**Background**

A consumer robotics brand sells parts to hobby robot builders and model makers. It needs a miniature electric linear actuator with its own position controller, to work small grippers, hatches and steering links. A contract manufacturer will make 10,000 a year.

**Goals**

- Stroke of 50 mm.
- Lift 2.2 kg, with a peak thrust of 30.4 N, and move at 30.9 mm/s unloaded on 6 V.
- Take position commands over RS485. Know its position within 0.5 mm as soon as power arrives, without a homing move.
- Hold its load while powered.
- Survive being driven into either end of travel or stalled by an obstacle.
- Work at 20 % duty at the rated load in a dry room at 0 to 40 °C.

**Constraints**

- Existing brackets hold two parallel 4 mm pins, 102 mm apart with the actuator retracted.
- The body must pass through a bay 17 mm wide and 20 mm high.
- Mass of 45 g at most.
- Supply of 4.0 to 8.4 V. At 6 V and peak thrust it may draw 5 W.
- Power and bus share one flat lead with a four-pole, 2.54 mm servo plug. The lead must survive a 20 N pull.
- Users mount these carelessly: 30 N across the front pin, at any extension, must do no damage.
- Factory cost of no more than US$30, controller included.

**Design reasoning**

**What the loads ask of a 17 by 20 mm bay**

Lifting 2.2 kg takes 21.6 N, and the peak is 30.4 N. I limit the drive slightly higher, at 34 N, and size the thrust path for that. The side load is harsher. With the rod out, the front pin stands 111 mm ahead of the housing, so 30 N across it puts 3.3 N m into the guide tube there.

**Everything in one line**

A motor folded back beside the screw would shorten the body. But a 12 mm guide and a 10 mm motor already stack to 22 mm, before any walls, in a 20 mm bay. Motor, screw and rod therefore share one axis, and the 102 mm between pins is spent as follows:

- rear pin to inner rear wall: 5.9 mm
- motor, terminals and gearbox: 25.8 mm
- thrust wall and clearances: 1.3 mm
- bearing: 3 mm
- rear overtravel: 0.5 mm
- nut: 6 mm
- stroke with front overtravel: 50.5 mm
- front guide: 4.6 mm
- front guide to pin: 4.4 mm

Nothing is left over. A 24.4 mm board behind the motor would not fit, so it lies on the motor's upper flat under a raised roof. The housing comes out 15 mm wide and 18 mm high.

**Speed against self-locking**

An N20 gearmotor with 50:1 steel gears and the usual winding turns at 620 rpm on 6 V and stalls at 84 mN m. With a 3 mm lead that gives 620 × 3 / 60 = 31 mm/s, and 84 × 0.1 / 31 = 0.3 mN m of drag in the screw would use up the difference to 30.9 mm/s. I therefore have it wound 5 % faster, for 650 rpm and 32.5 mm/s. A 100:1 box would halve that.

A 1 mm lead with faster gearing would lock by itself. At a friction of 0.2, though, thread efficiency falls from about 0.50 to 0.26. Peak current would rise from 0.79 A to about 1.4 A, or 8 W against the 5 W allowed. I take the two-start, 3 mm lead and let the position loop hold the load.

Allowing 40 % for screw, bearing and guides together, peak thrust needs 30.4 × 3 / (2π × 0.4) = 36 mN m. The gearmotor stalls at 88 mN m and gives 53 mN m per ampere above its idle 0.11 A, so the peak takes 0.79 A. The rated load takes 0.6 A and moves at about 23 mm/s. The bridge limits current to 0.88 A, which is 41 mN m or 34 N.

**Keeping thrust out of the gears**

The brass screw runs in a flanged MF104 ball bearing. Pushing, the flange bears on the housing's thrust wall; pulling, on the tube's end. The gearbox shaft ends in a blade that floats 0.3 mm in the screw's slot and passes only torque.

The acetal nut is nearly square and slides in the tube, so it cannot turn. At full stroke about 9 mm of screw stays in its thread, because the thread continues through the nut's spigot inside the rod. The rod is a 9 mm tube with a 7 mm bore and swallows the 5 mm screw. The screw's tip reaches into a hollow in the front eye's spigot.

**Only 11 mm of guidance at full reach**

The length budget leaves 11.1 mm from the guide's front to the nut's rear. With 30 N at the pin, 54.4 mm ahead, the nut carries 30 × 54.4 / 11.1 = 147 N and the guide 177 N. At a friction of 0.1 that is 32 N of drag, about the whole thrust. The rod withstands 30 N, with 44 MPa at its socketed end against a yield of about 170 MPa, but does not drive against it; fully out, it moves under about half of that. A longer nut or guide would take stroke.

The tube is aluminium 6063-T6, since glass-filled nylon of the same section has about a tenth of its stiffness. Its 12 mm section sees about 23 MPa at the housing's face. The nut's spigot sees about 27 MPa at its root.

The tube sits 7.4 mm deep in the housing, on two pegs, and is bonded into the shell. The seam lies 2.5 mm off the axis, so the shell holds 8.5 of the tube's 12 mm; a central seam would leave only 6 mm to bond. If the bond alone carried the moment, roof and floor would each see about 290 N. That is up to 8 MPa on the roof, where the tube's wire notch takes a third of the area.

**Position from the first millisecond**

A motor encoder counts from wherever it wakes and needs a homing move. I use a bought potentiometer strip under the tube's roof and a gold-plated wiper on the nut. It reads the nut itself, so play in gears and thread stays outside the measurement.

**Stops that take a stall**

At the rear the nut meets the bearing's outer ring. In front it meets two posts of the snapped-in guide, which gives 0.2 mm before its barbs bear. The guide's main barb has a straight ledge of 3.6 by 0.65 mm; if it took all 34 N it would see 15 MPa. The nut then lies over the latch, which cannot bend out. After 1 s at the current limit or at 70 °C the controller only holds. With no current at all the load could run back, since the rated load puts 10 mN m on the screw. So the position loop keeps up to 10 / 53 = 0.19 A, which heats the winding with only 0.19² × 3.4 = 0.12 W.

**Where US$30 sets the process**

The cost aim rules out a special gear train and a milled body. Gearmotor, bearing, sensor strip, connectors and screws are bought. At 10,000 a year, moulds pay for shell, lid and eye in PA6-GF30, nut and guide in acetal, and the TPE grommet. They ask for draft, even walls and crush ribs where a moulded seat would be too loose.

The tube is extruded, then broached, so one section gives slideway, sensor slot and latch groove. The rod is drawn tube, machined alike at both ends and crimped onto nut and eye. The screw is turned, the wiper stamped.

**One lead, no moving wires**

The flat lead's four cores carry supply, ground and the two bus lines. They are soldered to the board behind a squeezed grommet. Motor and sensor plug into the board. The three sensor wires leave through a notch in the tube and pass over the bearing; nothing flexes with the rod.

**Building it, and opening it again**

1. Solder the lead to the board and tape the board to the gearmotor.
2. Roll the screw's rim over the bearing.
3. Stake the wiper on the nut, crimp nut, rod and eye in a jig, and run in the greased screw.
4. Snap the guide into the tube, then slide in the strip and glue it.
5. Insert the rod, engage the blade and plug in the sensor.
6. Lay the whole drive into the shell's epoxy, close the dry lid with four screws, and calibrate.

The lid comes off for inspection. The blade sits inside the bearing, however, so the gearmotor cannot be changed once the tube is bonded.

**Check against the brief**

- Stroke and pins: met, 50 mm; 102 to 152 mm between 4.2 mm bores.
- Lift and peak thrust: met by calculation, without side load; the limit is 34 N.
- Speed: not shown yet, 32.5 mm/s by calculation before the screw's own drag. That drag may reach 88 × 1.6 / 32.5 = 4.3 mN m before the speed falls to 30.9 mm/s. A friction of 1 N on the rod takes 3 / (2π × 0.4) = 1.2 mN m, and rod, eye and nut weigh only 5 g, so it is mainly the grease that draws on this margin; to be tested.
- RS485 and plug: the plug is met, four poles at 2.54 mm. The bus has its two cores, but the board's circuit and firmware are still to be worked out.
- Position within 0.5 mm from power-up: absolute; estimated at 0.3 mm, to be tested.
- Holding while powered: met by the loop, and after an overload by its 0.19 A, which balances the rated load even without friction.
- Holding without power: missed. The rated load puts 10 mN m on the screw before friction, against about 6 mN m of gearmotor drag, so it may run back. A hatch could fall on a hand, so before release the board needs a switch that shorts the motor when the supply fails. The load then sinks at 10 × 650 / 88 × 3 / 60 = 3.7 mm/s at most. The model still lacks this switch. To be worked out is a circuit that conducts without supply, whichever way the load turns the motor, adds little to the winding's 3.4 Ω, never closes while the bridge drives, and fits on the board.
- Ends and stalls: a steady 34 N puts 15 MPa on the barb, but at 32,500 rpm the rotor stores about 0.08 J. If 40 % of that reaches the nut, stopping it at 34 N takes 1 mm, and the guide gives 0.2 mm. The controller must slow the rod before each end, and the shock of a sudden obstacle is to be worked out; both to be tested.
- Duty and temperature: 1.2 W of copper loss at rated load, for a fifth of the time; to be tested.
- Bay: met, 15 by 18 mm.
- Mass: met, 40 g of 45 g.
- Supply: 4.0 V covers the 0.88 × 3.4 = 3.0 V that the current limit needs; 8.4 V awaits the board's circuit. At peak thrust the motor's 0.79 A and 70 mA for the electronics would make 5.2 W at 6 V. Above 0.75 A the controller therefore gives the motor 5.7 V at most, which makes 0.79 × 5.7 + 0.07 × 6 = 4.9 W by calculation. That is close to the 5 W allowed; to be tested. At the current limit it reaches 5.4 W for up to 1 s.
- Side load: open at the rear eye. Along its pin the load puts 30 × 148 = 4.4 N m on the eye's cored root, about 140 MPa if the shell alone carries it, which moist PA6-GF30 does not bear. The root must be filled and the eye recalculated; bond and guide are to be tested.
- Lead pull: to be tested. Only 1.1 mm of squeezed neck grips the lead ahead of its solder joints, so a firmer clamp is to be worked out.
- Dry room: suits the open bearing and ungasketed seam. It is not for wet or dusty places.
- Cost: not costed, so the US$30 stays open until parts, moulds and assembly are quoted. Bought drive parts, moulding and extrusion serve it.

design.py (build123d, millimetres) builds the pieces and their assembly, and ends with product, the parts list, where each made piece names the folder of its shop programs. Its other words: bodies: what moves as one, the first standing still; joins: how the copies of a body hold; joints: a tree, each at 0 in the pose drawn; stops: copies that meet at the end of a range; couples: gears, screws, belts and cables; cables: drawn only; order: each copy with the way it comes from, and how far; show: about six seconds of the product at work; stands: false if it is held, hung or bolted down; mounted: what a wall, door or bench holds; carries: the load of its use; yearly: how many are made in a year; spec: the ratings, loads, sizes and flows of such a product; drives: what moves each axis; tools: tool points with their payload; unit: two parts of one bought reducer or screw. Part 1 of 2:

FILE: design.py
"""Miniature linear servo actuator: 50 mm stroke, 50:1 metal gears, RS485 bus."""
import math

from build123d import *


# x runs along the rod toward the rear, from the housing's front face. Names in _Z are heights above the rod's axis.
STROKE = 50
OVERTRAVEL = 0.5  # to each hard stop
EYE_DISTANCE = 102
EYE_BORE = 4.2  # for a 4 mm clevis pin (ISO 2341) or an M4 screw
REAR_EYE_X = 41
FRONT_EYE_X = REAR_EYE_X - EYE_DISTANCE
LEAD_IN, EDGE_BREAK = 0.3, 0.1
PRESS = 0.02  # interference of the pressed seats
RUN = 0.04  # play of the plain bearings
SEAT = 0.03  # play a side in the moulded seats
ALLOWANCE = 0.1  # room a side round tube and gearmotor, which crush ribs take up

# Housing
CASE_L, CASE_W, CASE_H = 36.2, 15, 18
AXIS_HEIGHT = CASE_W / 2
ROOF_Z = CASE_H - AXIS_HEIGHT
COLLAR_L, SEAM_Y = 8.1, -2.5
CORNER_R, STEP_R, EDGE_R = 1, 1.5, 0.7
DRAFT, CORE_DRAFT = 1, 0.5
WALL, SIDE_WALL = 1.1, 1.3
FLOOR_Z, CEILING_Z, REAR_WALL_X = WALL - AXIS_HEIGHT, ROOF_Z - WALL, CASE_L - WALL
LUG_W, LUG_H, LUG_END, LUG_R = 8.4, 9, 3.8, 3.4
LUG_SPIGOT_D, LIP_H, LIP_T, LIP_X = 5.9, 1, 0.9, (24, 29)  # locate the lid
CASE_SCREW_D, CASE_SCREW_L, CASE_HEAD_D, CASE_HEAD_H = 1.2, 8, 2.3, 1
SCREW_INSET, RECESS_D, RECESS_DEPTH = 1.3, 3, 1.2
PILOT_D, PILOT_DEPTH, CLEAR_D = 0.95, 5, 1.3
CASE_SCREWS = [(x, z) for z in (ROOF_Z - SCREW_INSET, SCREW_INSET - AXIS_HEIGHT) for x in (COLLAR_L + SCREW_INSET, CASE_L - SCREW_INSET)]
RIB_T, PAD_H, LEDGE_W, LEDGE_END_X, PEG_X, PEG_H = 0.9, 0.7, 0.7, 30, 2.6, 1.1
CRUSH_W, CRUSH_X, CRADLE_REACH, THRUST_HOLE_D = 0.4, (0.7, 6.4), 4, 6.4
EYE_POCKET_H, EYE_POCKET_L = 5.6, 1.9
WIRE_WAY_W, WIRE_WAY_X, WIRE_WAY_Z, WIRE_ROOM_Z = 4, 5, (5, 6.6), 7.4  # sensor wires over the bearing's flange

# Guide tube: an extrusion, broached to a slideway for the nut, a T-slot for the sensor above it and a groove for the main latch below
TUBE_W, TUBE_R, TUBE_TIP_X = 12, 1, -54.8
TUBE_WALL, TUBE_SKIN, TUBE_REAR_X = 1.2, 0.7, 7.4
TUBE_L, TUBE_IN, GROOVE_Z = TUBE_REAR_X - TUBE_TIP_X, TUBE_W - 2 * TUBE_WALL, TUBE_W / 2 - TUBE_SKIN
GROOVE_W, SLIDEWAY_Z, T_SLOT_W, T_SLOT_H, SECTION_R, SLIDER_R = 6.2, 4.2, 7.2, 0.5, 0.2, 0.5
TUBE_HOLE_D, TUBE_HOLE_END = 2.5, 3.6
WINDOW_W, WINDOW_L, WINDOW_END = 5.4, 2.4, 5.8  # for the main latch
NOTCH_W, NOTCH_L, MILLED_R = 4, 4.8, 0.9  # opens the strip's terminals

# Lead screw Tr5 x 3 (P1.5) and flanged bearing MF104
SCREW_D, SCREW_L, SCREW_PITCH, STARTS, FLANK = 5, 64, 1.5, 2, 15
LEAD = SCREW_PITCH * STARTS
PITCH_D = SCREW_D - SCREW_PITCH / 2
SCREW_CORE, NUT_MINOR, NUT_MAJOR, THREAD_PLAY = 3.4, 3.6, 5.15, 0.08
SHOULDER_L, RUNOUT_L, RUNOUT_D = 0.8, 2.4, 3.3
BEARING_BORE, BEARING_D, BEARING_W, FLANGE_D, FLANGE_T, INNER_RING_D = 4, 10, 3, 11.2, 0.6, 5.4
JOURNAL_D = BEARING_BORE + 0.003  # k5
BEARING_X = TUBE_REAR_X + FLANGE_T
BEARING_SEAT_D, BEARING_SEAT_L = BEARING_D + 0.02, BEARING_W - FLANGE_T + EDGE_BREAK
RIM_D, RIM_BORE, RIM_H = 4.8, 3.2, 0.35  # the journal's hollow end, rolled over the inner ring
SLOT_W, SLOT_DEPTH, BLADE_T, BLADE_FLOAT = 1, 1.8, 0.9, 0.3

# Rod, front eye, nut and front guide
ROD_D, ROD_BORE = 9, 7  # drawn to h9
SPIGOT_D, SPIGOT_L, CRIMP_AT, CRIMP_W = 7.5, 9.5, 6.5, 1.6  # nut and eye each have a spigot, on which the rod is crimped
NUT_CRIMP = EYE_CRIMP = (4, 0.3, 45)  # number of flats, their depth, angle of the first; shallow, so that the nut's thread stays free
EYE_FLATS, EYE_COLLAR, EYE_CENTRE, EYE_L = 6, 1.4, 4.4, 8.3
EYE_DOME, EYE_NOSE_R, EYE_EDGE_R, EYE_ROOT_R = 1.1, 0.6, 0.3, 0.4
EYE_CORE_D, EYE_CORE_L = 5.4, 10  # takes the lead screw's tip
NUT_L, NUT_PLAY, NUT_FLOOR, NUT_CHANNEL_W = 6, 0.15, 3.8, 6
NUT_PAD_L, NUT_WAIST, NUT_RECESS_D, NUT_RECESS_L = 2.2, 0.6, 5.8, 1
NUT_X = BEARING_X - BEARING_W - OVERTRAVEL
ROD_REAR_X, ROD_TIP_X = NUT_X - NUT_L, FRONT_EYE_X + EYE_CENTRE
ROD_L = ROD_REAR_X - ROD_TIP_X
GUIDE_T, GUIDE_EDGE_R = 1.8, 0.5
GUIDE_BORE, GUIDE_PLAY = ROD_D + 0.1, 0.1  # reamed bore; the posts' play in the tube
POST_L, POST_CORNER = ROD_REAR_X - STROKE - OVERTRAVEL - TUBE_TIP_X, (3.4, 2.3)
LATCH_W, LATCH_L, LATCH_T, LATCH_LEDGE, LATCH_H = 2.6, 5, 0.7, 0.32, 0.4
MAIN_LATCH_W, MAIN_LATCH_L, MAIN_LATCH_T, MAIN_LEDGE = 5.6, 7.2, 0.95, 0.65
SNAP_ROOM = 0.2  # round both barbs in the tube's hole and window, with the flange seated

# Gearmotor of the N20 size; levels run forward from the motor's face
MOTOR_D, MOTOR_FLATS, MOTOR_L, MOTOR_SHAFT_D, MOTOR_SHAFT_L = 12, 10, 15, 1, 2.7
MOTOR_BOSS_D, MOTOR_BOSS_H, MOTOR_TAIL_D, MOTOR_TAIL_H, MOTOR_FACE_T, MOTOR_CAP_T = 4, 0.7, 5, 0.9, 2.4, 1.5
ARMATURE_D, ARMATURE_L, COMMUTATOR_D, AIR_GAP, END_FLOAT = 7.8, 8.5, 2.4, 0.2, 0.05
TERMINAL_Y, TERMINAL_W, TERMINAL_T, TERMINAL_L, TERMINAL_GAP = 4.6, 1.4, 0.3, 1.5, 0.3
MOTOR_X = REAR_WALL_X - TERMINAL_GAP - TERMINAL_L - MOTOR_L
CRADLE_X = (MOTOR_X + ALLOWANCE + RIB_T / 2, 30.5)  # the first cradle is also the gearbox's rear stop
GEAR_RATIO, GEARBOX_L, PLATE_T, PLATE_R, MID_LEVEL = 50, 9, 0.8, 1, 3
PILLARS, PILLAR_D = [(-4.5, -3.5), (-4.5, 3.5)], 2
GEAR_PINS, PIN_D, PINION_D, WHEEL_D, WHEEL_W = [(3.1, -1.7), (3.1, 1.7)], 1, 2, 5, 0.8
WHEEL_LEVELS, OUTPUT_LEVEL = [(1.6, 5.5), (4.2,)], 7
SHAFT_D, SHAFT_END_LEVEL = 3, MOTOR_X - (BEARING_X - SLOT_DEPTH + BLADE_FLOAT)

# Position sensor
STRIP_L, STRIP_W, STRIP_T, STRIP_TERMINAL_END = 54.6, 7, 0.4, 1.6
TRACK_L, TRACK_W, TRACK_T, TRACK_Y = 53.6, 1.6, 0.03, 2.2
STRIP_X = TUBE_TIP_X + LATCH_L + STRIP_L / 2  # its front end stops on the guide's upper latch
WIPER_T, WIPER_BAR, WIPER_TONGUE_W, WIPER_L, WIPER_BEND_R = 0.06, 0.6, 2.2, 4.7, 0.4
WIPER_SETBACK = 0.4  # from the nut's shoulder: keeps the live wiper off the rod's end
FINGER_W, FINGER_GAP, FINGER_ROOT, FINGER_ANGLE, FINGER_TIP = 0.45, 0.3, 1.1, 20, 0.4
FINGER_PRELOAD = 7  # degrees; the free fingers stand 0.35 higher, more than the nut's play and the tolerances
FINGERS_Y = [side * TRACK_Y + k * (FINGER_W + FINGER_GAP) / 2 for side in (-1, 1) for k in (-1, 1)]
WIPER_W, WIPER_H = 2 * FINGERS_Y[-1] + FINGER_W, GROOVE_Z - STRIP_T - NUT_FLOOR
FINGER_L = (WIPER_H - WIPER_T - (2 * WIPER_BEND_R + WIPER_T) * (1 - math.cos(math.radians(FINGER_ANGLE)))) / math.sin(math.radians(FINGER_ANGLE))
STUDS, STUD_D, STUD_HOLE_D, STUD_HEAD_D, STUD_HEAD_H = (1.3, 3.6), 1, 1.1, 2, 0.35

# Film, board, connectors, grommet, lead and plug
FILM_L, FILM_W, FILM_T, FILM_R = 21.6, 10, 0.25, 0.5  # adhesive on both faces
BOARD_L, BOARD_W, BOARD_T, BOARD_R, BOARD_PAD_END, BOARD_NOTCH_L, BOARD_NOTCH_W = 24.4, 12, 0.8, 0.5, 1.6, 1.2, 1.3
BOARD_Z = MOTOR_FLATS / 2 + FILM_T
PARTS_Z = BOARD_Z + BOARD_T
SOCKET_PITCH, SOCKET_L, SOCKET_H, SOCKET_WALL, SOCKET_FLOOR, SOCKET_KEY = 1.2, 4.3, 1.4, 0.9, 0.2, 0.4  # JST ACH
SENSOR_SOCKET_X, MOTOR_SOCKET_X = 13.75, 26.55
CORE_D, CORES = 1.1, 4
MOTOR_WIRE_D, SENSOR_WIRE_D = 0.6, 0.5
LEAD_Z = PARTS_Z + CORE_D / 2
LEAD_ROUTE = [(47, 1.2, 7.1, 5), (56, 1.6, 7.2, 15), (64, 1.6, 6.7, 20)]  # x, y, height above the axis, twist
GROMMET_W, GROMMET_H, GROMMET_L, GROMMET_R = 9, 4.2, 2.3, 0.5
NECK_W, NECK_H, KEEPER_W, KEEPER_H, KEEPER_T = 6.4, 2.8, 10.4, 3.8, 1.2
NECK_SQUEEZE = 0.3  # the housing squeezes the neck 15 % onto the lead, as seal and strain relief
BOARD_X = REAR_WALL_X - KEEPER_T - BOARD_L / 2
PLUG_PITCH, PLUG_L, PLUG_T, PLUG_X, PLUG_SOCKET = 2.54, 14, 2.6, 95, 1  # servo plug for 0.64 mm square pins

UP = (Align.CENTER, Align.CENTER, Align.MIN)
DOWN = (Align.CENTER, Align.CENTER, Align.MAX)


def half_section(profile):
    """The section of a round piece, from its (radius, z) outline to the axis."""
    with BuildSketch(Plane.XZ) as section:
        Polygon((0, profile[0][1]), *profile, (0, profile[-1][1]), align=None)
    return section.sketch


def window(x0, x1, y0, y1, plane=Plane.XY):
    with BuildSketch(plane) as sketch:
        with Locations(((x0 + x1) / 2, (y0 + y1) / 2)):
            Rectangle(abs(x1 - x0), abs(y1 - y0))
    return sketch.sketch


def symmetric(half):
    """A closed outline from its right half, which runs upward."""
    return half + [(-x, y) for x, y in reversed(half)]


def housing_skin(up):
    """The outside of the lid (up = 1) or the shell (-1): the seam on z = 0, the roof toward y * up."""
    axis = up * SEAM_Y
    side = axis + CASE_W / 2
    corners = [(0, -AXIS_HEIGHT), (CASE_L, -AXIS_HEIGHT), (CASE_L, ROOF_Z), (COLLAR_L, ROOF_Z), (COLLAR_L, AXIS_HEIGHT), (0, AXIS_HEIGHT)]
    with BuildPart() as skin:
        with BuildSketch() as outline:
            Polygon(*[(x, up * z) for x, z in corners][::up], align=None)
            step, *outer = outline.vertices().sort_by_distance((COLLAR_L, up * AXIS_HEIGHT, 0))
            fillet(outer, CORNER_R)
            fillet(outline.vertices().sort_by_distance(step)[0], STEP_R)
        extrude(amount=side, taper=DRAFT)
        fillet(skin.edges().group_by(Axis.Z)[-1], EDGE_R)
        # rear eye
        with BuildPart() as lug:
            with BuildSketch() as outline:
                add(window(CASE_L - 2 * WALL, REAR_EYE_X + LUG_END, -LUG_H / 2, LUG_H / 2))
                fillet(outline.vertices().group_by(Axis.X)[-1], LUG_R)
            extrude(amount=axis + LUG_W / 2, taper=DRAFT)
            fillet(lug.edges().group_by(Axis.Z)[-1], EDGE_R)
        # the lid's screw recesses, which open to the nearest edges
        if up > 0:
            with BuildSketch(Plane.XY.offset(side - RECESS_DEPTH)):
                for x, z in CASE_SCREWS:
                    with Locations((x, z)):
                        Circle(RECESS_D / 2)
                        Rectangle(RECESS_D, RECESS_D, align=(Align.CENTER, Align.MIN if z > 0 else Align.MAX))
                        if z > 0 or x > CASE_L / 2:
                            Rectangle(RECESS_D, RECESS_D, align=(Align.MIN if x > CASE_L / 2 else Align.MAX, Align.CENTER))
            extrude(amount=RECESS_DEPTH, mode=Mode.SUBTRACT)
    return skin.part


def open_round(d, axis, x):
    """A round seat about the rod's axis; in the shell it opens toward the seam with a lead-in."""
    with BuildSketch(Plane.YZ.offset(x)) as seat:
        with Locations((0, axis)):
            Circle(d / 2)
        if axis > 0:
            Polygon(*symmetric([(d / 2 + LEAD_IN, 0), (d / 2, axis)]), align=None)
    return seat.sketch


def housing_half(up):
    """The skin, hollowed out with the seats that shell and lid share."""
    axis = up * SEAM_Y
    inside = axis + CASE_W / 2 - SIDE_WALL
    from_wall = Plane((0, 0, inside), x_dir=(1, 0, 0), z_dir=(0, 0, -1))
    room_x = MOTOR_X - GEARBOX_L - ALLOWANCE
    boss = 2 * SCREW_INSET + EDGE_BREAK
    front_boss_x, rear_boss_x = COLLAR_L + boss, CASE_L - boss
    slope = math.tan(math.radians(CORE_DRAFT))
    bed_z, boss_z = -MOTOR_FLATS / 2 - inside * slope, LEAD_Z + NECK_H / 2
    room = [(room_x, bed_z), (front_boss_x + PLATE_T, bed_z), (front_boss_x + PLATE_T, FLOOR_Z), (rear_boss_x, FLOOR_Z),
            (rear_boss_x, boss - AXIS_HEIGHT), (REAR_WALL_X, boss - AXIS_HEIGHT), (REAR_WALL_X, boss_z), (rear_boss_x, boss_z), (rear_boss_x, CEILING_Z),
            (front_boss_x, CEILING_Z), (front_boss_x, boss_z), (room_x, WIRE_ROOM_Z)]
    with BuildPart() as half:
        add(housing_skin(up))
        with Locations((REAR_EYE_X, 0)):
            Hole(EYE_BORE / 2)
        # room for gearmotor and board, between the screw bosses; the gearbox's front plate lies on the lower front one
        with BuildSketch():
            Polygon(*[(x, up * z) for x, z in room][::up], align=None)
        extrude(amount=inside, taper=CORE_DRAFT, mode=Mode.SUBTRACT)
        # tube socket with room for the bond line, its peg and its crush ribs
        socket_depth = axis + TUBE_W / 2 + ALLOWANCE
        socket_z = TUBE_W / 2 + ALLOWANCE + socket_depth * slope / 2
        extrude(window(-WALL, TUBE_REAR_X + socket_depth * slope, -socket_z, socket_z), socket_depth, taper=CORE_DRAFT, mode=Mode.SUBTRACT)
        with Locations((PEG_X, 0, socket_depth)):
            Cylinder(TUBE_HOLE_D / 2 - SEAT, PEG_H, align=DOWN)
        chamfer(half.edges(Select.LAST).sort_by(Axis.Z)[0], LEAD_IN)
        with Locations(*[(x, 0, socket_depth) for x in CRUSH_X]):
            Box(CRUSH_W, TUBE_W - 2 * TUBE_R, ALLOWANCE, align=DOWN)
        # seat of the bearing's flange, and the way through the thrust wall behind it
        extrude(open_round(FLANGE_D + 2 * SEAT, axis, TUBE_REAR_X - SEAT), FLANGE_T + 2 * SEAT, mode=Mode.SUBTRACT)
        extrude(open_round(THRUST_HOLE_D, axis, TUBE_REAR_X), front_boss_x - TUBE_REAR_X, mode=Mode.SUBTRACT)
        # motor cradles, each with a crush bead
        for thickness, d in ((RIB_T, MOTOR_D + 2 * ALLOWANCE), (CRUSH_W, MOTOR_D)):
            with BuildPart():
                for x in CRADLE_X:
                    cradle = window(x - thickness / 2, x + thickness / 2, -up * (FLOOR_Z - EDGE_BREAK), -up * MOTOR_FLATS / 2, from_wall)
                    extrude(cradle, inside - axis - CRADLE_REACH, taper=CORE_DRAFT)
                with BuildSketch(Plane.YZ):
                    with Locations((0, axis)):
                        Circle(d / 2)
                extrude(amount=CASE_L, mode=Mode.SUBTRACT)
        # ledge over the board's edge
        ledge_z = PARTS_Z + 2 * ALLOWANCE
        extrude(window(front_boss_x, LEDGE_END_X, -up * ledge_z, -up * (ledge_z + RIB_T), from_wall), LEDGE_W)
        chamfer(half.edges(Select.LAST).filter_by(Axis.X).group_by(Axis.Z)[0].sort_by(Axis.Y)[::up][0], LEAD_IN)
        # grommet window
        extrude(window(REAR_WALL_X - KEEPER_T, CASE_L + WALL, up * (boss_z - NECK_H), up * boss_z), axis + NECK_W / 2, taper=CORE_DRAFT, mode=Mode.SUBTRACT)
    return half.part


def make_housing_shell():
    with BuildPart() as shell:
        add(housing_half(-1))
        # pilot holes, socket for the lid's spigot and way for the sensor wires
        with Locations(*[(x, -z) for x, z in CASE_SCREWS]):
            Cylinder(PILOT_D / 2, PILOT_DEPTH, align=UP, mode=Mode.SUBTRACT)
        with Locations((REAR_EYE_X, 0)):
            Cylinder(LUG_SPIGOT_D / 2 + SEAT, LIP_H + EDGE_BREAK, align=UP, mode=Mode.SUBTRACT)
        (low, high), end = WIRE_WAY_Z, COLLAR_L + SCREW_INSET
        with BuildSketch():
            Polygon((WIRE_WAY_X, -low), (WIRE_WAY_X, -high), (TUBE_REAR_X, -high), (end, -WIRE_ROOM_Z), (end, -low), align=None)
        extrude(amount=WIRE_WAY_W / 2 - SEAM_Y, taper=CORE_DRAFT, mode=Mode.SUBTRACT)
        # the eye's root is cored out
        pocket = window(REAR_WALL_X - WALL, REAR_WALL_X + EYE_POCKET_L, -EYE_POCKET_H / 2, EYE_POCKET_H / 2)
        extrude(pocket, EYE_POCKET_H / 2 - SEAM_Y, taper=CORE_DRAFT, mode=Mode.SUBTRACT)
    return shell.part


def make_housing_lid():
    inside = CASE_W / 2 + SEAM_Y - SIDE_WALL
    with BuildPart() as lid:
        add(housing_half(1))
        # pads behind the screw recesses, cut back for tube and gearbox
        with BuildPart():
            with Locations(*[(x, z, inside) for x, z in CASE_SCREWS]):
                Cylinder(RECESS_D / 2 + PAD_H, PAD_H, align=DOWN)
            add(housing_skin(1), mode=Mode.INTERSECT)
            split(bisect_by=Plane.YZ.offset(COLLAR_L))
            with BuildSketch(Plane.YZ.offset(MOTOR_X)):
                with Locations((0, SEAM_Y)):
                    RectangleRounded(MOTOR_FLATS + 2 * ALLOWANCE, MOTOR_D + 2 * ALLOWANCE, PLATE_R + ALLOWANCE)
            extrude(amount=-GEARBOX_L - ALLOWANCE, mode=Mode.SUBTRACT)
        with Locations(*CASE_SCREWS):
            Hole(CLEAR_D / 2)
        # spigot round the eye's bore and four ribs that reach into the shell
        with BuildSketch():
            with Locations((REAR_EYE_X, 0)):
                Circle(LUG_SPIGOT_D / 2)
                Circle(EYE_BORE / 2, mode=Mode.SUBTRACT)
        extrude(amount=-LIP_H)
        chamfer(lid.faces().sort_by(Axis.Z)[0].outer_wire().edges(), LEAD_IN)
        lip = [(0, 0), (SEAT, 0), (SEAT, LEAD_IN - LIP_H), (SEAT + LEAD_IN, -LIP_H), (LIP_T, -LIP_H), (LIP_T + EDGE_BREAK, inside), (0, inside)]
        for z, inward in ((FLOOR_Z, 1), (CEILING_Z, -1)):
            with BuildSketch(*[Plane.YZ.offset(x) for x in LIP_X]):
                Polygon(*[(z + inward * t, h) for t, h in lip], align=None)
            extrude(amount=RIB_T / 2, both=True)
    return lid.part


def pan_screw(d, length, head_d, head_h, point):
    with BuildPart() as screw:
        Cylinder(head_d / 2, head_h, align=UP)
        fillet(screw.edges().sort_by(Axis.Z)[-1], 0.4 * head_h)
        revolve(half_section([((d - point) / 2, -length), (d / 2, point - length), (d / 2, 0)]), Axis.Z)
        # cross recess
        for plane in (Plane.XZ, Plane.YZ):
            with BuildSketch(plane):
                Polygon((-0.3 * head_d, head_h), (-0.1 * head_d, 0.3 * head_h), (0.1 * head_d, 0.3 * head_h), (0.3 * head_d, head_h), align=None)
            extrude(amount=0.07 * head_d, both=True, mode=Mode.SUBTRACT)
    return screw.part


def make_case_screw():
    return pan_screw(CASE_SCREW_D, CASE_SCREW_L, CASE_HEAD_D, CASE_HEAD_H, 0.8 * CASE_SCREW_D)


def make_grommet():
    """z = 0 on the housing's rear face; the head lies outside, below it."""
    with BuildPart() as grommet:
        with BuildSketch():
            RectangleRounded(GROMMET_W, GROMMET_H, GROMMET_R)
        extrude(amount=-GROMMET_L)
        fillet(grommet.edges().group_by(Axis.Z)[0], LEAD_IN)
        # neck and inner keeper
        Box(NECK_W + NECK_SQUEEZE, NECK_H + NECK_SQUEEZE, WALL, align=UP)
        with Locations((0, (NECK_H - KEEPER_H) / 2, WALL)):
            Box(KEEPER_W, KEEPER_H, KEEPER_T, align=UP)
        with BuildSketch():
            SlotOverall(CORES * CORE_D, CORE_D)
        extrude(amount=GROMMET_L, both=True, mode=Mode.SUBTRACT)
    return grommet.part


def tube_bore():
    """The corners of the tube's inside: latch groove, slideway, lip and T-slot."""
    side, groove, lip_z = TUBE_IN / 2, GROOVE_W / 2, GROOVE_Z - T_SLOT_H
    return symmetric([(groove, -GROOVE_Z), (groove, -side), (side, -side), (side, SLIDEWAY_Z), (groove, SLIDEWAY_Z), (groove, lip_z),
                      (T_SLOT_W / 2, lip_z), (T_SLOT_W / 2, GROOVE_Z)])


def bearing_seat_profile():
    r = BEARING_SEAT_D / 2
    return [(r + LEAD_IN, 0), (r, LEAD_IN), (r, BEARING_SEAT_L)]


def make_guide_tube():
    """Along z from its rear end; y is up."""
    with BuildPart() as tube:
        with BuildSketch() as section:
            Polygon(*tube_bore(), align=None)
            fillet(section.vertices(), SECTION_R)
        with BuildSketch() as outside:
            RectangleRounded(TUBE_W, TUBE_W, TUBE_R)
        extrude(outside.sketch, TUBE_L)
        extrude(section.sketch, TUBE_L, mode=Mode.SUBTRACT)
        # hole for the upper latch
        with BuildSketch(Plane.XZ):
            with Locations((0, TUBE_L - TUBE_HOLE_END)):
                Circle(TUBE_HOLE_D / 2)
            # wire notch
            RectangleRounded(NOTCH_W, 2 * NOTCH_L, MILLED_R)
        extrude(amount=-TUBE_W, mode=Mode.SUBTRACT)
        # window for the main latch, peg holes and bearing seat
        with BuildSketch(Plane.XZ):
            with Locations((0, TUBE_L - WINDOW_END)):
                RectangleRounded(WINDOW_W, WINDOW_L, MILLED_R)
        extrude(amount=TUBE_W, mode=Mode.SUBTRACT)
        with Locations(Plane.YZ * Pos(0, TUBE_REAR_X - PEG_X)):
            Hole(TUBE_HOLE_D / 2)
        revolve(half_section(bearing_seat_profile()), Axis.Z, mode=Mode.SUBTRACT)
    return tube.part


def slider_section(play):
    """What fits the tube's slideway."""
    with BuildSketch() as section:
        with Locations((0, (SLIDEWAY_Z - TUBE_IN / 2) / 2)):
            RectangleRounded(TUBE_IN - play, SLIDEWAY_Z + TUBE_IN / 2 - play, SLIDER_R)
    return section.sketch


def make_front_guide(bore_d=GUIDE_BORE):
    """z = 0 on the tube's tip; y is up. The nut stops on the two lower posts, so five sixths of its push go to the main latch between them,
    which the nut's underside then keeps from bending back."""
    barb_r, bore_r = TUBE_HOLE_D / 2 - SNAP_ROOM, bore_d / 2
    with BuildPart() as guide:
        # four corner posts, the upper two shorter
        extrude(slider_section(GUIDE_PLAY), -POST_L)
        Box(2 * POST_CORNER[0], TUBE_W, POST_L, align=DOWN, mode=Mode.SUBTRACT)
        Box(TUBE_W, 2 * POST_CORNER[1], POST_L, align=DOWN, mode=Mode.SUBTRACT)
        with Locations((0, TUBE_W / 2, LEAD_IN - POST_L)):
            Box(TUBE_W, TUBE_W, POST_L, align=DOWN, mode=Mode.SUBTRACT)
        # latch tongues above and below, hollowed for the rod
        with BuildPart():
            for side, width, length, thickness in ((1, LATCH_W, LATCH_L, LATCH_T), (-1, MAIN_LATCH_W, MAIN_LATCH_L, MAIN_LATCH_T)):
                extrude(window(side * (GROOVE_Z - thickness), side * GROOVE_Z, -width / 2, width / 2, Plane.YX), length, taper=CORE_DRAFT)
            Cylinder(GUIDE_BORE / 2 + SEAT, MAIN_LATCH_L, align=DOWN, mode=Mode.SUBTRACT)
        # the upper barb is round, with a square ledge, and ramped toward the rear
        with BuildPart():
            with BuildSketch(Plane.XY.offset(-TUBE_HOLE_END)):
                with BuildLine():
                    root = GROOVE_Z - LATCH_T / 2
                    Polyline((0, GROOVE_Z + LATCH_H), (0, root), (barb_r, root), (barb_r, GROOVE_Z + LATCH_LEDGE))
                    TangentArc((0, GROOVE_Z + LATCH_H), (barb_r, GROOVE_Z + LATCH_LEDGE), tangent=(1, 0))
                make_face()
            revolve(axis=Axis((0, 0, -TUBE_HOLE_END), (0, 1, 0)))
            with BuildSketch(Plane.YZ):
                foot_z = -TUBE_HOLE_END - TUBE_HOLE_D / 2
                Polygon((GROOVE_Z - EDGE_BREAK, foot_z), (TUBE_W, foot_z), (TUBE_W, -TUBE_HOLE_END), (GROOVE_Z + LATCH_H + SEAT, -TUBE_HOLE_END), align=None)
            extrude(amount=LATCH_W, both=True, mode=Mode.SUBTRACT)
        # the main barb catches in the tube's window
        with BuildPart():
            with BuildSketch(Plane.XZ.offset(root)):
                with Locations((0, -WINDOW_END)):
                    RectangleRounded(WINDOW_W - 2 * SNAP_ROOM, WINDOW_L - 2 * SNAP_ROOM, MILLED_R - SNAP_ROOM)
            extrude(amount=LATCH_T / 2 + MAIN_LEDGE)
            land_z = LATCH_T - WINDOW_END
            with BuildSketch(Plane.YZ):
                Polygon((2 * EDGE_BREAK - GROOVE_Z, -MAIN_LATCH_L), (-GROOVE_Z - MAIN_LEDGE, land_z), (-TUBE_W, land_z), (-TUBE_W, -MAIN_LATCH_L), align=None)
            extrude(amount=MAIN_LATCH_W, both=True, mode=Mode.SUBTRACT)
        # flange
        with BuildSketch():
            RectangleRounded(TUBE_W, TUBE_W, TUBE_R)
        extrude(amount=GUIDE_T)
        fillet(guide.edges().group_by(Axis.Z)[-1], GUIDE_EDGE_R)
        mouth_r = GUIDE_BORE / 2 + EDGE_BREAK
        revolve(half_section([(bore_r, -POST_L), (bore_r, GUIDE_T + bore_r - mouth_r), (mouth_r, GUIDE_T)]), Axis.Z, mode=Mode.SUBTRACT)
    return guide.part


def crimp_punches(d, z, flats, depth, angle):
    """Flat punches, evenly spaced round a diameter d."""
    floor = d / 2 - depth
    with BuildPart() as punch:
        with BuildSketch(Plane.XZ):
            Polygon((floor, z - CRIMP_W / 2), (floor + CRIMP_W, z - CRIMP_W), (floor + CRIMP_W, z + CRIMP_W), (floor, z + CRIMP_W / 2), align=None)
        extrude(amount=ROD_D / 2, both=True)
    with BuildPart() as punches:
        with PolarLocations(0, flats, start_angle=angle):
            add(punch.part)
    return punches.part


def spigot_profile(shoulder, way=1):
    """From the spigot's end to its shoulder; it points along z (1) or against it (-1)."""
    r, end = (SPIGOT_D + PRESS) / 2, shoulder + way * SPIGOT_L
    return [(r - LEAD_IN, end), (r, end - way * LEAD_IN), (r, shoulder)]


def rod_socket_profile():
    return [(SPIGOT_D / 2 + LEAD_IN, 0), (SPIGOT_D / 2, LEAD_IN), (SPIGOT_D / 2, SPIGOT_L + 2 * LEAD_IN)]


def make_rod(crimped=True):
    """Along z from its rear end"""
    with BuildPart() as rod:
        Cylinder(ROD_D / 2, ROD_L, align=UP)
        chamfer(rod.edges().filter_by(GeomType.CIRCLE), EDGE_BREAK)
        Hole(ROD_BORE / 2)
        # the same socket in both ends
        revolve(half_section(rod_socket_profile()), Axis.Z, mode=Mode.SUBTRACT)
        revolve(half_section([(r, ROD_L - z) for r, z in rod_socket_profile()]), Axis.Z, mode=Mode.SUBTRACT)
        if crimped:
            for z, crimp in ((CRIMP_AT, NUT_CRIMP), (ROD_L - CRIMP_AT, EYE_CRIMP)):
                with BuildPart():
                    Cylinder((SPIGOT_D + ROD_D) / 4, ROD_L, align=UP)
                    add(crimp_punches(SPIGOT_D, z, *crimp), mode=Mode.INTERSECT)
                add(crimp_punches(ROD_D, z, *crimp), mode=Mode.SUBTRACT)
    return rod.part


def eye_head():
    """z = 0 on the rod's tip; the pin lies along x."""
    with BuildPart() as head:
        with BuildSketch(Plane.XZ) as section:
            with BuildLine():
                Polyline((0, EYE_L), (0, 0), (ROD_D / 2, 0), (ROD_D / 2, EYE_L - EYE_DOME))
                TangentArc((0, EYE_L), (ROD_D / 2, EYE_L - EYE_DOME), tangent=(1, 0))
            make_face()
            fillet(section.vertices().group_by(Axis.X)[-1].sort_by(Axis.Y)[-1], EYE_NOSE_R)
        revolve(axis=Axis.Z)
        with BuildSketch(Plane.XZ):
            with Locations((0, EYE_COLLAR + EYE_L / 2)), GridLocations(EYE_FLATS + ROD_D, 0, 2, 1):
                RectangleRounded(ROD_D, EYE_L, EYE_ROOT_R)
        extrude(amount=ROD_D, both=True, mode=Mode.SUBTRACT)
        fillet(head.edges(Select.LAST).filter_by(Axis.Y, reverse=True).filter_by(lambda e: abs(e.center().X) > EYE_FLATS / 2 - SEAT and e.center().Z > EYE_COLLAR - SEAT), EYE_EDGE_R)
        with Locations(Plane.YZ * Pos(0, EYE_CENTRE)):
            Hole(EYE_BORE / 2)
    return head.part


def make_front_eye():
    with BuildPart() as eye:
        add(eye_head())
        # spigot with four flats for the crimp, cored out
        revolve(half_section(spigot_profile(0, -1)), Axis.Z)
        add(crimp_punches(SPIGOT_D, -CRIMP_AT, *EYE_CRIMP), mode=Mode.SUBTRACT)
        with BuildSketch(Plane.XY.offset(-SPIGOT_L)):
            Circle(EYE_CORE_D / 2)
        extrude(amount=EYE_CORE_L, taper=CORE_DRAFT, mode=Mode.SUBTRACT)
    return eye.part


def groove_width(d, play, opens):
    """The width of the trapezoidal groove at diameter d; it opens outward (1) or inward (-1)."""
    return SCREW_PITCH / 2 + play + opens * (d - PITCH_D) * math.tan(math.radians(FLANK))


def thread_turn(inner_d, outer_d, play, opens):
    inner, outer = (groove_width(d, play, opens) / 2 for d in (inner_d, outer_d))
    with BuildPart() as groove:
        with BuildLine():
            Helix(LEAD, LEAD, PITCH_D / 2)
        with BuildSketch(Plane.XZ):
            Polygon((inner_d / 2, -inner), (outer_d / 2, -outer), (outer_d / 2, outer), (inner_d / 2, inner), align=None)
        sweep(is_frenet=True)
    return groove.part


def nut_block(staked):
    """Along z from its rear face; y is up"""
    width = TUBE_IN - NUT_PLAY
    with BuildPart() as nut:
        # two sliding pads at each corner; the waist between them keeps the gate's vestige off the tube
        with BuildSketch(Plane.XZ):
            with Locations((0, NUT_L / 2)):
                Rectangle(width, NUT_L)
                with GridLocations(width, 0, 2, 1):
                    Rectangle(2 * NUT_WAIST, NUT_L - 2 * NUT_PAD_L, mode=Mode.SUBTRACT)
        extrude(amount=TUBE_IN / 2, taper=CORE_DRAFT)
        mirror(about=Plane.XZ)
        extrude(slider_section(NUT_PLAY), NUT_L, mode=Mode.INTERSECT)
        # channels for the wiper above and the guide's main latch below
        with Locations((0, NUT_FLOOR + TUBE_W / 2), (0, MAIN_LATCH_T + ALLOWANCE - GROOVE_Z - TUBE_W / 2)):
            Box(NUT_CHANNEL_W, TUBE_W, NUT_L, align=UP, mode=Mode.SUBTRACT)
        Cylinder(NUT_RECESS_D / 2, NUT_RECESS_L, align=UP, mode=Mode.SUBTRACT)
        # wiper studs
        with Locations(*[Plane((0, NUT_FLOOR, NUT_L - WIPER_SETBACK - s), z_dir=(0, 1, 0)) for s in STUDS]):
            if staked:
                Cylinder(STUD_D / 2, WIPER_T, align=UP)
                with Locations((0, 0, WIPER_T)):
                    Cylinder(STUD_HEAD_D / 2, STUD_HEAD_H, align=UP)
            else:
                Cylinder(STUD_D / 2, WIPER_T + STUD_HEAD_H * (STUD_HEAD_D / STUD_D) ** 2, align=UP)
    return nut.part


def make_drive_nut(staked=True):
    groove = thread_turn(NUT_MINOR - 2 * EDGE_BREAK, NUT_MAJOR, THREAD_PLAY, -1)
    with BuildPart() as nut:
        add(nut_block(staked))
        revolve(half_section([*spigot_profile(NUT_L), (SPIGOT_D / 2 - LEAD_IN, NUT_L - LEAD_IN)]), Axis.Z)
        add(crimp_punches(SPIGOT_D, NUT_L + CRIMP_AT, *NUT_CRIMP), mode=Mode.SUBTRACT)
        Hole(NUT_MINOR / 2)
        with Locations(*[(0, 0, k * SCREW_PITCH) for k in range(-2, math.ceil((NUT_L + SPIGOT_L) / SCREW_PITCH) + 1)]):
            add(groove, mode=Mode.SUBTRACT)
    return nut.part


def journal_profile(rolled):
    """From the rim's end to the shoulder. Before it is rolled, the rim is a thin sleeve that leads the bearing on."""
    journal, pilot = JOURNAL_D / 2, (BEARING_BORE - RUN) / 2
    length = round(RIM_H * (RIM_D**2 - RIM_BORE**2) / (4 * pilot**2 - RIM_BORE**2), 1)
    rim = [(RIM_D / 2, -RIM_H), (RIM_D / 2, 0)] if rolled else [(pilot - EDGE_BREAK, -length), (pilot, LEAD_IN - length), (pilot, -EDGE_BREAK)]
    return rim + [(journal, 0), (journal, BEARING_W)]


def make_lead_screw(rolled=True):
    """Along z from the bearing's rear face"""
    neck_z, start = BEARING_W + SHOULDER_L, BEARING_W + SHOULDER_L + RUNOUT_L
    major, neck = SCREW_D / 2, RUNOUT_D / 2
    groove = thread_turn(SCREW_CORE, SCREW_D + 2 * EDGE_BREAK, 0, 1)
    with BuildPart() as screw:
        revolve(half_section([(major, start), (major, SCREW_L - 2 * LEAD_IN), (major - 2 * LEAD_IN, SCREW_L)]), Axis.Z)
        with Locations(*[(0, 0, k * SCREW_PITCH) for k in range(2, math.ceil(SCREW_L / SCREW_PITCH) + 1)]):
            add(groove, mode=Mode.SUBTRACT)
        # hollow rim, journal, shoulder and run-out
        revolve(half_section([*journal_profile(rolled), (major, BEARING_W), (major, neck_z), (neck, neck_z), (neck, start)]), Axis.Z)
        Cylinder(RIM_BORE / 2, BEARING_W, align=DOWN, mode=Mode.SUBTRACT)
        # slot for the gearbox's blade
        with Locations((0, 0, SLOT_DEPTH)):
            Box(SLOT_W, 2 * SCREW_D, SLOT_DEPTH + BEARING_W, align=DOWN, mode=Mode.SUBTRACT)
    return screw.part


def make_bearing_inner():
    with BuildPart() as ring:
        Cylinder(INNER_RING_D / 2, BEARING_W, align=UP)
        Hole(BEARING_BORE / 2)
    return ring.part


def make_bearing_outer():
    with BuildPart() as ring:
        Cylinder(BEARING_D / 2, BEARING_W, align=UP)
        chamfer(ring.edges().sort_by(Axis.Z)[-1], EDGE_BREAK)
        Cylinder(FLANGE_D / 2, FLANGE_T, align=UP)
        Hole(INNER_RING_D / 2 + RUN / 2)
    return ring.part


def motor_section():
    with BuildSketch() as section:
        Circle(MOTOR_D / 2)
        Rectangle(2 * MOTOR_D, MOTOR_FLATS, mode=Mode.INTERSECT)
    return section.sketch


def make_motor_stator():
    """Can and magnets; z = 0 on the front face."""
    with BuildPart() as can:
        extrude(motor_section(), MOTOR_CAP_T - MOTOR_L)
        fillet(can.edges().group_by(Axis.Z)[-1], LEAD_IN)
        Cylinder(MOTOR_BOSS_D / 2, MOTOR_BOSS_H, align=UP)
        with Locations((0, 0, -MOTOR_FACE_T)):
            Cylinder(ARMATURE_D / 2 + AIR_GAP, MOTOR_L, align=DOWN, mode=Mode.SUBTRACT)
        Hole((MOTOR_SHAFT_D + RUN) / 2)
    return can.part


def make_motor_end_cap():
    """Brush carrier with the rear bearing and both terminals; z = 0 on its outer face."""
    with BuildPart() as cap:
        extrude(motor_section(), MOTOR_CAP_T)
        Cylinder(MOTOR_TAIL_D / 2, MOTOR_TAIL_H, align=DOWN)
        with GridLocations(2 * TERMINAL_Y, 0, 2, 1):
            Box(TERMINAL_T, TERMINAL_W, TERMINAL_L, align=DOWN)
        Hole((MOTOR_SHAFT_D + RUN) / 2)
    return cap.part


def make_motor_rotor():
    shaft, commutator, armature = MOTOR_SHAFT_D / 2, COMMUTATOR_D / 2, ARMATURE_D / 2
    front, rear = -MOTOR_FACE_T - END_FLOAT, MOTOR_CAP_T - MOTOR_L + END_FLOAT
    with BuildPart() as rotor:
        revolve(half_section([(shaft, MOTOR_SHAFT_L), (shaft, front), (commutator, front), (commutator, front - LEAD_IN), (armature, front - LEAD_IN),
                              (armature, front - ARMATURE_L), (commutator, front - ARMATURE_L), (commutator, rear), (shaft, rear), (shaft, -MOTOR_L - LEAD_IN)]), Axis.Z)
        with Locations((0, 0, MOTOR_SHAFT_L)):
            Cylinder(PINION_D / 2, 2 * WHEEL_W, align=DOWN)
    return rotor.part


def make_gearbox_frame():
    """Three brass plates on two pillars, and the output bush; z = 0 on the motor's face."""
    with BuildPart() as frame:
        with BuildSketch(*[Plane.XY.offset(level) for level in (0, MID_LEVEL, GEARBOX_L - PLATE_T)]):
            RectangleRounded(MOTOR_D, MOTOR_FLATS, PLATE_R)
        extrude(amount=PLATE_T)
        with Locations(*PILLARS):
            Cylinder(PILLAR_D / 2, GEARBOX_L, align=UP)
        Cylinder(MOTOR_BOSS_D / 2, PLATE_T, align=UP, mode=Mode.SUBTRACT)
        with Locations((0, 0, GEARBOX_L)):
            Cylinder(MOTOR_BOSS_D / 2, MOTOR_BOSS_H, align=UP)
            Cylinder((SHAFT_D + RUN) / 2, 2 * PLATE_T, mode=Mode.SUBTRACT)
        Hole((PIN_D + RUN) / 2)
        add(make_gear_train(), mode=Mode.SUBTRACT)
    return frame.part


def make_gear_train():
    """The gearbox's three idle gears on their two pins, as one piece without teeth"""
    with BuildPart() as gears:
        for place, levels in zip(GEAR_PINS, WHEEL_LEVELS):
            with Locations(place):
                Cylinder(PIN_D / 2, GEARBOX_L, align=UP)
                with Locations((0, 0, GEARBOX_L - PLATE_T - END_FLOAT)):
                    Cylinder(PINION_D / 2, GEARBOX_L - PLATE_T - levels[0], align=DOWN)
                with Locations(*[(0, 0, level) for level in levels]):
                    Cylinder(WHEEL_D / 2, WHEEL_W, align=UP)
    return gears.part


def make_output_shaft():
    """The gearbox's shaft with its wheel; it ends in the blade that turns the lead screw."""
    pivot, wheel, journal, blade_level = PIN_D / 2, WHEEL_D / 2, SHAFT_D / 2, GEARBOX_L + MOTOR_BOSS_H
    wheel_end = GEARBOX_L - PLATE_T - END_FLOAT
    with BuildPart() as shaft:
        revolve(half_section([(pivot, MID_LEVEL), (pivot, OUTPUT_LEVEL), (wheel, OUTPUT_LEVEL), (wheel, wheel_end), (journal, wheel_end), (journal, SHAFT_END_LEVEL)]), Axis.Z)
        with BuildSketch(Plane.XZ):
            Polygon((BLADE_T / 2, blade_level), (SHAFT_D, blade_level), (SHAFT_D, SHAFT_END_LEVEL), (BLADE_T / 4, SHAFT_END_LEVEL),
                    (BLADE_T / 2, SHAFT_END_LEVEL - LEAD_IN), align=None)
            mirror(about=Plane.YZ)
        extrude(amount=SHAFT_D, both=True, mode=Mode.SUBTRACT)
    return shaft.part


def make_wiper():
    """Four spring fingers along x, two on each track, beside a tongue that is staked to the nut."""
    radius = WIPER_BEND_R + WIPER_T / 2
    with BuildPart() as wiper:
        with BuildSketch():
            Rectangle(WIPER_BAR, WIPER_W, align=(Align.MIN, Align.CENTER))
            Rectangle(WIPER_L, WIPER_TONGUE_W, align=(Align.MIN, Align.CENTER))
            with Locations(*[(x, 0) for x in STUDS]):
                Circle(STUD_HOLE_D / 2, mode=Mode.SUBTRACT)
        extrude(amount=WIPER_T)
        for y in FINGERS_Y:
            with BuildLine(Plane.XZ.offset(-y)):
                root = Line((WIPER_BAR, WIPER_T / 2), (FINGER_ROOT, WIPER_T / 2))
                knee = CenterArc(root @ 1 + (0, radius), radius, -90, FINGER_ANGLE)
                arm = Line(knee @ 1, knee @ 1 + knee % 1 * FINGER_L)
                crown = RadiusArc(arm @ 1, arm @ 1 + (2 * radius * math.sin(math.radians(FINGER_ANGLE)), 0), radius)
                Line(crown @ 1, crown @ 1 + crown % 1 * FINGER_TIP)
            with BuildSketch(Plane.YZ.offset(WIPER_BAR)):
                with Locations((y, WIPER_T / 2)):
                    Rectangle(FINGER_W, WIPER_T)
            sweep()
    return wiper.part


def rounded_sheet(length, width, radius, thickness):
    with BuildPart() as sheet:
        with BuildSketch():
            RectangleRounded(length, width, radius)
        extrude(amount=thickness)
    return sheet.part


def make_sensor_strip():
    return rounded_sheet(STRIP_L, STRIP_W, BOARD_R, STRIP_T)


def make_resistive_track():
    return rounded_sheet(TRACK_L, TRACK_W, EDGE_BREAK, TRACK_T)


def board_outline():
    """The rear corners are cut away for the motor's wires."""
    end, edge = BOARD_L / 2, BOARD_W / 2
    half = [(-end, -edge), (end - BOARD_NOTCH_L, -edge), (end - BOARD_NOTCH_L, BOARD_NOTCH_W - edge), (end, BOARD_NOTCH_W - edge)]
    return half + [(x, -y) for x, y in reversed(half)]


def make_control_board():
    with BuildPart() as board:
        with BuildSketch() as outline:
            Polygon(*board_outline(), align=None)
            fillet(outline.vertices(), BOARD_R)
        extrude(amount=BOARD_T)
    return board.part


def inner_plug(poles, tight=2 * PRESS):
    """It is pressed into its socket from above; a rib on one side keys it. The wires leave toward +x."""
    edge = (poles * SOCKET_PITCH + tight) / 2
    with BuildPart() as plug:
        with BuildSketch(Plane.XY.offset(SOCKET_FLOOR)):
            add(window(SOCKET_WALL - SOCKET_L / 2, SOCKET_L / 2, -edge, edge))
            with Locations((0, edge)):
                Rectangle(SOCKET_PITCH, 2 * SOCKET_KEY)
        extrude(amount=SOCKET_H - SOCKET_FLOOR)
    return plug.part


def inner_socket(poles):
    with BuildPart() as socket:
        Box(SOCKET_L, poles * SOCKET_PITCH + 2 * SOCKET_WALL, SOCKET_H, align=UP)
        add(inner_plug(poles, tight=0), mode=Mode.SUBTRACT)
    return socket.part


def make_motor_socket():
    return inner_socket(2)


def make_motor_plug():
    return inner_plug(2)


def make_sensor_socket():
    return inner_socket(3)


def make_sensor_plug():
    return inner_plug(3)


def make_insulating_film():
    return rounded_sheet(FILM_L, FILM_W, FILM_R, FILM_T)


def make_servo_plug():
    """Along x from the wires' end; two bevels key it."""
    with BuildPart() as plug:
        Box(PLUG_L, CORES * PLUG_PITCH, PLUG_T, align=(Align.MIN, Align.CENTER, Align.MIN))
        chamfer(plug.edges().filter_by(Axis.X).group_by(Axis.Z)[-1], 2 * LEAD_IN)
        with Locations((PLUG_L, 0, PLUG_T / 2)), GridLocations(0, PLUG_PITCH, 1, CORES):
            Box(PLUG_L, PLUG_SOCKET, PLUG_SOCKET, mode=Mode.SUBTRACT)
        # windows of the contacts' lances
        with Locations((PLUG_L / 2, 0, PLUG_T)), GridLocations(0, PLUG_PITCH, 1, CORES):
            Box(PLUG_PITCH, CORE_D, PLUG_SOCKET, mode=Mode.SUBTRACT)
    return plug.part


def station(x, z=0):
    """A place along the rod's axis: its z points forward, its y up and its x toward the lid."""
    return Plane((x, 0, AXIS_HEIGHT + z), x_dir=(0, -1, 0), z_dir=(-1, 0, 0)).location

if __name__ == "__main__":
    case_screw, track = make_case_screw(), make_resistive_track()
    screw_turn = Rot(0, 0, -360 * (BEARING_X - NUT_X + SCREW_PITCH / 2) / LEAD)
    motor_socket_place = Location((MOTOR_SOCKET_X, 0, AXIS_HEIGHT + PARTS_Z))
    sensor_socket_place = Location((SENSOR_SOCKET_X, 0, AXIS_HEIGHT + PARTS_Z), (0, 0, 180))
    assembly = Compound(children=[
        Location((0, SEAM_Y, AXIS_HEIGHT), (-90, 0, 0)) * make_housing_shell(),  # Housing shell-1
        Location((0, SEAM_Y, AXIS_HEIGHT), (90, 0, 0)) * make_housing_lid(),  # Housing lid-1
        *[Location((x, RECESS_DEPTH - CASE_W / 2, AXIS_HEIGHT + z), (90, 0, 0)) * case_screw for x, z in CASE_SCREWS],  # Case screw
        station(CASE_L, LEAD_Z) * make_grommet(),  # Grommet-1
        station(TUBE_REAR_X) * make_guide_tube(),  # Guide tube-1
        station(TUBE_TIP_X) * make_front_guide(),  # Front guide-1
        Location((STRIP_X, 0, AXIS_HEIGHT + GROOVE_Z - STRIP_T)) * make_sensor_strip(),  # Sensor strip-1
        *[Location((STRIP_X, side * TRACK_Y, AXIS_HEIGHT + GROOVE_Z - STRIP_T - TRACK_T)) * track for side in (-1, 1)],  # Resistive track
        station(ROD_REAR_X) * make_rod(),  # Rod-1
        station(ROD_TIP_X) * make_front_eye(),  # Front eye-1
        station(NUT_X) * make_drive_nut(),  # Drive nut-1
        Location((ROD_REAR_X + WIPER_SETBACK, 0, AXIS_HEIGHT + NUT_FLOOR)) * make_wiper(),  # Wiper-1
        station(BEARING_X) * screw_turn * make_lead_screw(),  # Lead screw-1
        station(BEARING_X) * make_bearing_outer(),  # Bearing outer ring-1
        station(BEARING_X) * make_bearing_inner(),  # Bearing inner ring-1
        station(MOTOR_X) * make_motor_stator(),  # Motor stator-1
        station(MOTOR_X + MOTOR_L) * make_motor_end_cap(),  # Motor end cap-1
        station(MOTOR_X) * make_motor_rotor(),  # Motor rotor-1
        station(MOTOR_X) * make_gearbox_frame(),  # Gearbox frame-1
        station(MOTOR_X) * make_gear_train(),  # Gear train-1
        station(MOTOR_X) * screw_turn * make_output_shaft(),  # Output shaft-1
        Location((BOARD_X + (FILM_L - BOARD_L) / 2, 0, AXIS_HEIGHT + MOTOR_FLATS / 2)) * make_insulating_film(),  # Insulating film-1
        Location((BOARD_X, 0, AXIS_HEIGHT + BOARD_Z)) * make_control_board(),  # Control board-1
        motor_socket_place * make_motor_socket(),  # Motor socket-1
        motor_socket_place * make_motor_plug(),  # Motor plug-1
        sensor_socket_place * make_sensor_socket(),  # Sensor socket-1
        sensor_socket_place * make_sensor_plug(),  # Sensor plug-1
        Location((PLUG_X, 0, 0)) * make_servo_plug(),  # Servo plug-1
    ])

FORWARD, REARWARD, FROM_LID, UPWARD, DOWNWARD = [-1, 0, 0], [1, 0, 0], [0, -1, 0], [0, 0, 1], [0, 0, -1]
CONTACT_Z = PARTS_Z + (SOCKET_FLOOR + SOCKET_H) / 2
GEARMOTOR = "N20 DC motor 6 V, metal brushes, with 50:1 gearbox, hardened steel gears and blade shaft, 650 rpm at 0.11 A, stall 88 mNm at 1.76 A"
BEARING = "flanged ball bearing MF104, open, 4 x 10 x 3"
SENSOR = "linear potentiometer element 10 kilohm, 3.3 V 0.001 W: conductive-plastic track and collector printed on glass-epoxy, three plated-through terminals"
NYLON, ACETAL, ALUMINIUM = "PA6-GF30", "acetal (POM)", "aluminium 6063-T6"


def made(name, material, finish, **words):
    return {name: {"folder": name.lower().replace(" ", "_"), "material": material, "finish": finish, **words}}


def bought(name, unit, material, finish, grams):
    return {name: {"bought": unit, "material": material, "finish": finish, "grams": grams}}


def put(copies, way=None, travel=12, **words):
    return {"put": copies if isinstance(copies, list) else [copies], **({"from": way, "travel": travel} if way else {}), **words}


def wire(d, finish, *points):
    """points: x, y, height above the axis, and the direction if it isn't rearward."""
    return {"d": d, "finish": finish, "through": [["frame", [x, y, AXIS_HEIGHT + z], way[0] if way else REARWARD] for x, y, z, *way in points]}


def lead_core(place):
    """One core of the flat lead, place pitches from its middle."""
    y, pads_x = place * CORE_D, BOARD_X + BOARD_L / 2 - BOARD_PAD_END
    loose = [(x, y0 + y * math.cos(math.radians(twist)), z + y * math.sin(math.radians(twist)), [1, (2 - k) / 25, (1 - 2 * k) / 25]) for k, (x, y0, z, twist) in enumerate(LEAD_ROUTE)]
    return wire(CORE_D, "black plastic", (pads_x, y, LEAD_Z), (CASE_L + GROMMET_L, y, LEAD_Z), *loose, (PLUG_X, place * PLUG_PITCH, PLUG_T / 2 - AXIS_HEIGHT))


def motor_wire(side, finish):
    """From its terminal up through the board's cut corner, and in a bow over the parts to its plug."""
    cap_x, y, mouth_x = MOTOR_X + MOTOR_L, side * (BOARD_W - BOARD_NOTCH_W) / 2, MOTOR_SOCKET_X + SOCKET_L / 2
    return wire(MOTOR_WIRE_D, finish, (cap_x + TERMINAL_L / 2, side * TERMINAL_Y, TERMINAL_W / 2, [-0.1, 0.25 * side, 1]),
                (cap_x + MOTOR_WIRE_D / 2, y, 3.7, [-0.1, 0.15 * side, 1]), (cap_x, y, PARTS_Z, [-0.15, -0.25 * side, 1]),
                (mouth_x + 3.2, side * 2.6, 8.2, [-0.8, -side, -0.2]), (mouth_x, side * SOCKET_PITCH / 2, CONTACT_Z, FORWARD))


def sensor_wire(y, finish):
    """From the strip's back along the tube's notch, over the bearing's flange and in a bow to its plug."""
    over_flange = FLANGE_D / 2 + SENSOR_WIRE_D / 2 + ALLOWANCE
    return wire(SENSOR_WIRE_D, finish, (STRIP_X + STRIP_L / 2 - STRIP_TERMINAL_END, y, GROOVE_Z + SENSOR_WIRE_D / 2), (TUBE_REAR_X, y, over_flange, [1, 0, 0.2]),
                (BOARD_X - BOARD_L / 2 + SENSOR_WIRE_D, y, CONTACT_Z, [1, 0, 0.2]), (SENSOR_SOCKET_X - SOCKET_L / 2, y, CONTACT_Z))


product = {
    "name": "Miniature linear servo actuator, 50 mm stroke, RS485",
    "yearly": 10000,
    "pieces": {
        **made("Housing shell", NYLON, "black plastic"),
        **made("Housing lid", NYLON, "black plastic"),
        **made("Grommet", "TPE", "black rubber"),
        **made("Guide tube", ALUMINIUM, "black anodised"),
        **made("Front guide", ACETAL, "black plastic"),
        **made("Rod", ALUMINIUM, "anodised aluminium", set=True),
        **made("Front eye", NYLON, "black plastic"),
        **made("Drive nut", ACETAL, "black plastic", set=True),
        **made("Wiper", "phosphor bronze", "gold", flexible=True),
        **made("Lead screw", "brass CW617N", "brass", set=True),
        **made("Control board", "FR4", "green"),
        **made("Insulating film", "PET", "#c8821e plastic"),
        "Case screw": {"bought": f"TAPPING {CASE_SCREW_D}x{CASE_SCREW_L}", "finish": "nickel"},
        **bought("Bearing outer ring", BEARING, "steel", "steel", 0.9),
        **bought("Bearing inner ring", BEARING, "steel", "steel", 0.2),
        **bought("Motor stator", GEARMOTOR, "steel", "zinc steel", 3.9),
        **bought("Motor end cap", GEARMOTOR, "PA6", "black plastic", 0.4),
        **bought("Motor rotor", GEARMOTOR, "steel", "copper", 1.9),
        **bought("Gearbox frame", GEARMOTOR, "brass", "brass", 2.4),
        **bought("Gear train", GEARMOTOR, "steel", "steel", 0.6),
        **bought("Output shaft", GEARMOTOR, "steel", "steel", 0.3),
        **bought("Sensor strip", SENSOR, "FR4", "green", 0.3),
        **bought("Resistive track", SENSOR, "carbon", "black plastic", 0.005),
        **bought("Motor socket", "JST ACH header BM02B-ACHSS, 2 A", "PA6", "white plastic", 0.03),
        **bought("Motor plug", "JST ACH plug ACHR-02V-S, 2 A", "PA6", "white plastic", 0.02),
        **bought("Sensor socket", "JST ACH header BM03B-ACHSS, 2 A", "PA6", "white plastic", 0.04),
        **bought("Sensor plug", "JST ACH plug ACHR-03V-S, 2 A", "PA6", "white plastic", 0.03),
        **bought("Servo plug", "4-pin servo plug, 2.54 mm pitch, 3 A", "PA6", "black plastic", 0.7),
    },
    "bodies": {
        "frame": ["Housing shell-1"],
        "rod": ["Rod-1", "Front eye-1", "Drive nut-1", "Wiper-1"],
        "screw": ["Lead screw-1", "Bearing inner ring-1", "Output shaft-1"],
        "motor": ["Motor rotor-1"],
    },
    "joins": [
        ["Front guide-1", "Guide tube-1", "snap"],
        ["Guide tube-1", "Housing shell-1", "glue"],  # toughened epoxy on the socket's side, floor and roof; the lid stays dry and comes off
        ["Sensor strip-1", "Guide tube-1", "glue"],  # slid dry into its T-slot, then fixed by a bead in the open notch
        ["Insulating film-1", "Motor stator-1", "glue"],
        ["Control board-1", "Insulating film-1", "glue"],
        ["Rod-1", "Drive nut-1", "crimp"],  # both ends at once, in a jig that holds the eye's bore square to the nut
        ["Rod-1", "Front eye-1", "crimp"],  # the jaws close to a stop, into each spigot's moulded flats
        ["Drive nut-1", "Wiper-1", "stake"],
        ["Lead screw-1", "Bearing inner ring-1", "stake"],
        *[[f"{name} socket-1", "Control board-1", "solder"] for name in ("Motor", "Sensor")],
        *[[f"{name} plug-1", f"{name} socket-1", "press"] for name in ("Motor", "Sensor")],
    ],
    "joints": [
        {"name": "rod", "type": "slide", "on": "frame", "moves": "rod", "at": [TUBE_TIP_X, 0, AXIS_HEIGHT], "axis": FORWARD, "range": [-OVERTRAVEL, STROKE + OVERTRAVEL]},
        {"name": "screw", "type": "hinge", "on": "frame", "moves": "screw", "at": [BEARING_X, 0, AXIS_HEIGHT], "axis": FORWARD},
        {"name": "motor", "type": "hinge", "on": "frame", "moves": "motor", "at": [MOTOR_X, 0, AXIS_HEIGHT], "axis": FORWARD},
    ],
    "stops": [
        {"joint": "rod", "at": -OVERTRAVEL, "between": ["Drive nut-1", "Bearing outer ring-1"]},
        {"joint": "rod", "at": STROKE + OVERTRAVEL, "between": ["Drive nut-1", "Front guide-1"]},
    ],
    "couples": [
        {"follows": "screw", "drive": "rod", "ratio": -360 / LEAD, "between": ["Lead screw-1", "Drive nut-1"], "starts": STARTS},
        {"follows": "motor", "drive": "screw", "ratio": GEAR_RATIO, "between": ["Motor rotor-1", "Output shaft-1"], "unit": True},
    ],
    # At 6 V the gearmotor's 650 rpm give 32.5 mm/s; the controller keeps to that speed on a higher supply.
    # It gives 53 mNm an ampere above its idle 0.11 A, and the screw works at 40 %: the rated load takes 0.6 A and moves at 23 mm/s, the peak takes 0.79 A.
    # Above 0.75 A the controller gives the motor 5.7 V at most, which keeps the peak within 5 W.
    # The bridge holds the current to 0.88 A at any supply from 4 V up, which is 41 mNm or 34 N. The duty is 20 % at the rated load.
    # As in all fast actuators of this kind, the screw doesn't lock itself: the position loop holds the load, and without supply only the gearmotor's drag resists it, so it may run back.
    # The 30 N across the eye is what the greased guidance withstands; fully out, the rod moves under about half of it.
    "drives": [{"joint": "rod", "by": ["Motor stator-1", "Motor rotor-1"], "rated": 21.6, "peak": 30.4, "speed": 30.9, "brake": False}],
    "tools": [{"on": "Front eye-1", "at": [FRONT_EYE_X, 0, AXIS_HEIGHT], "payload_kg": 2.2}],
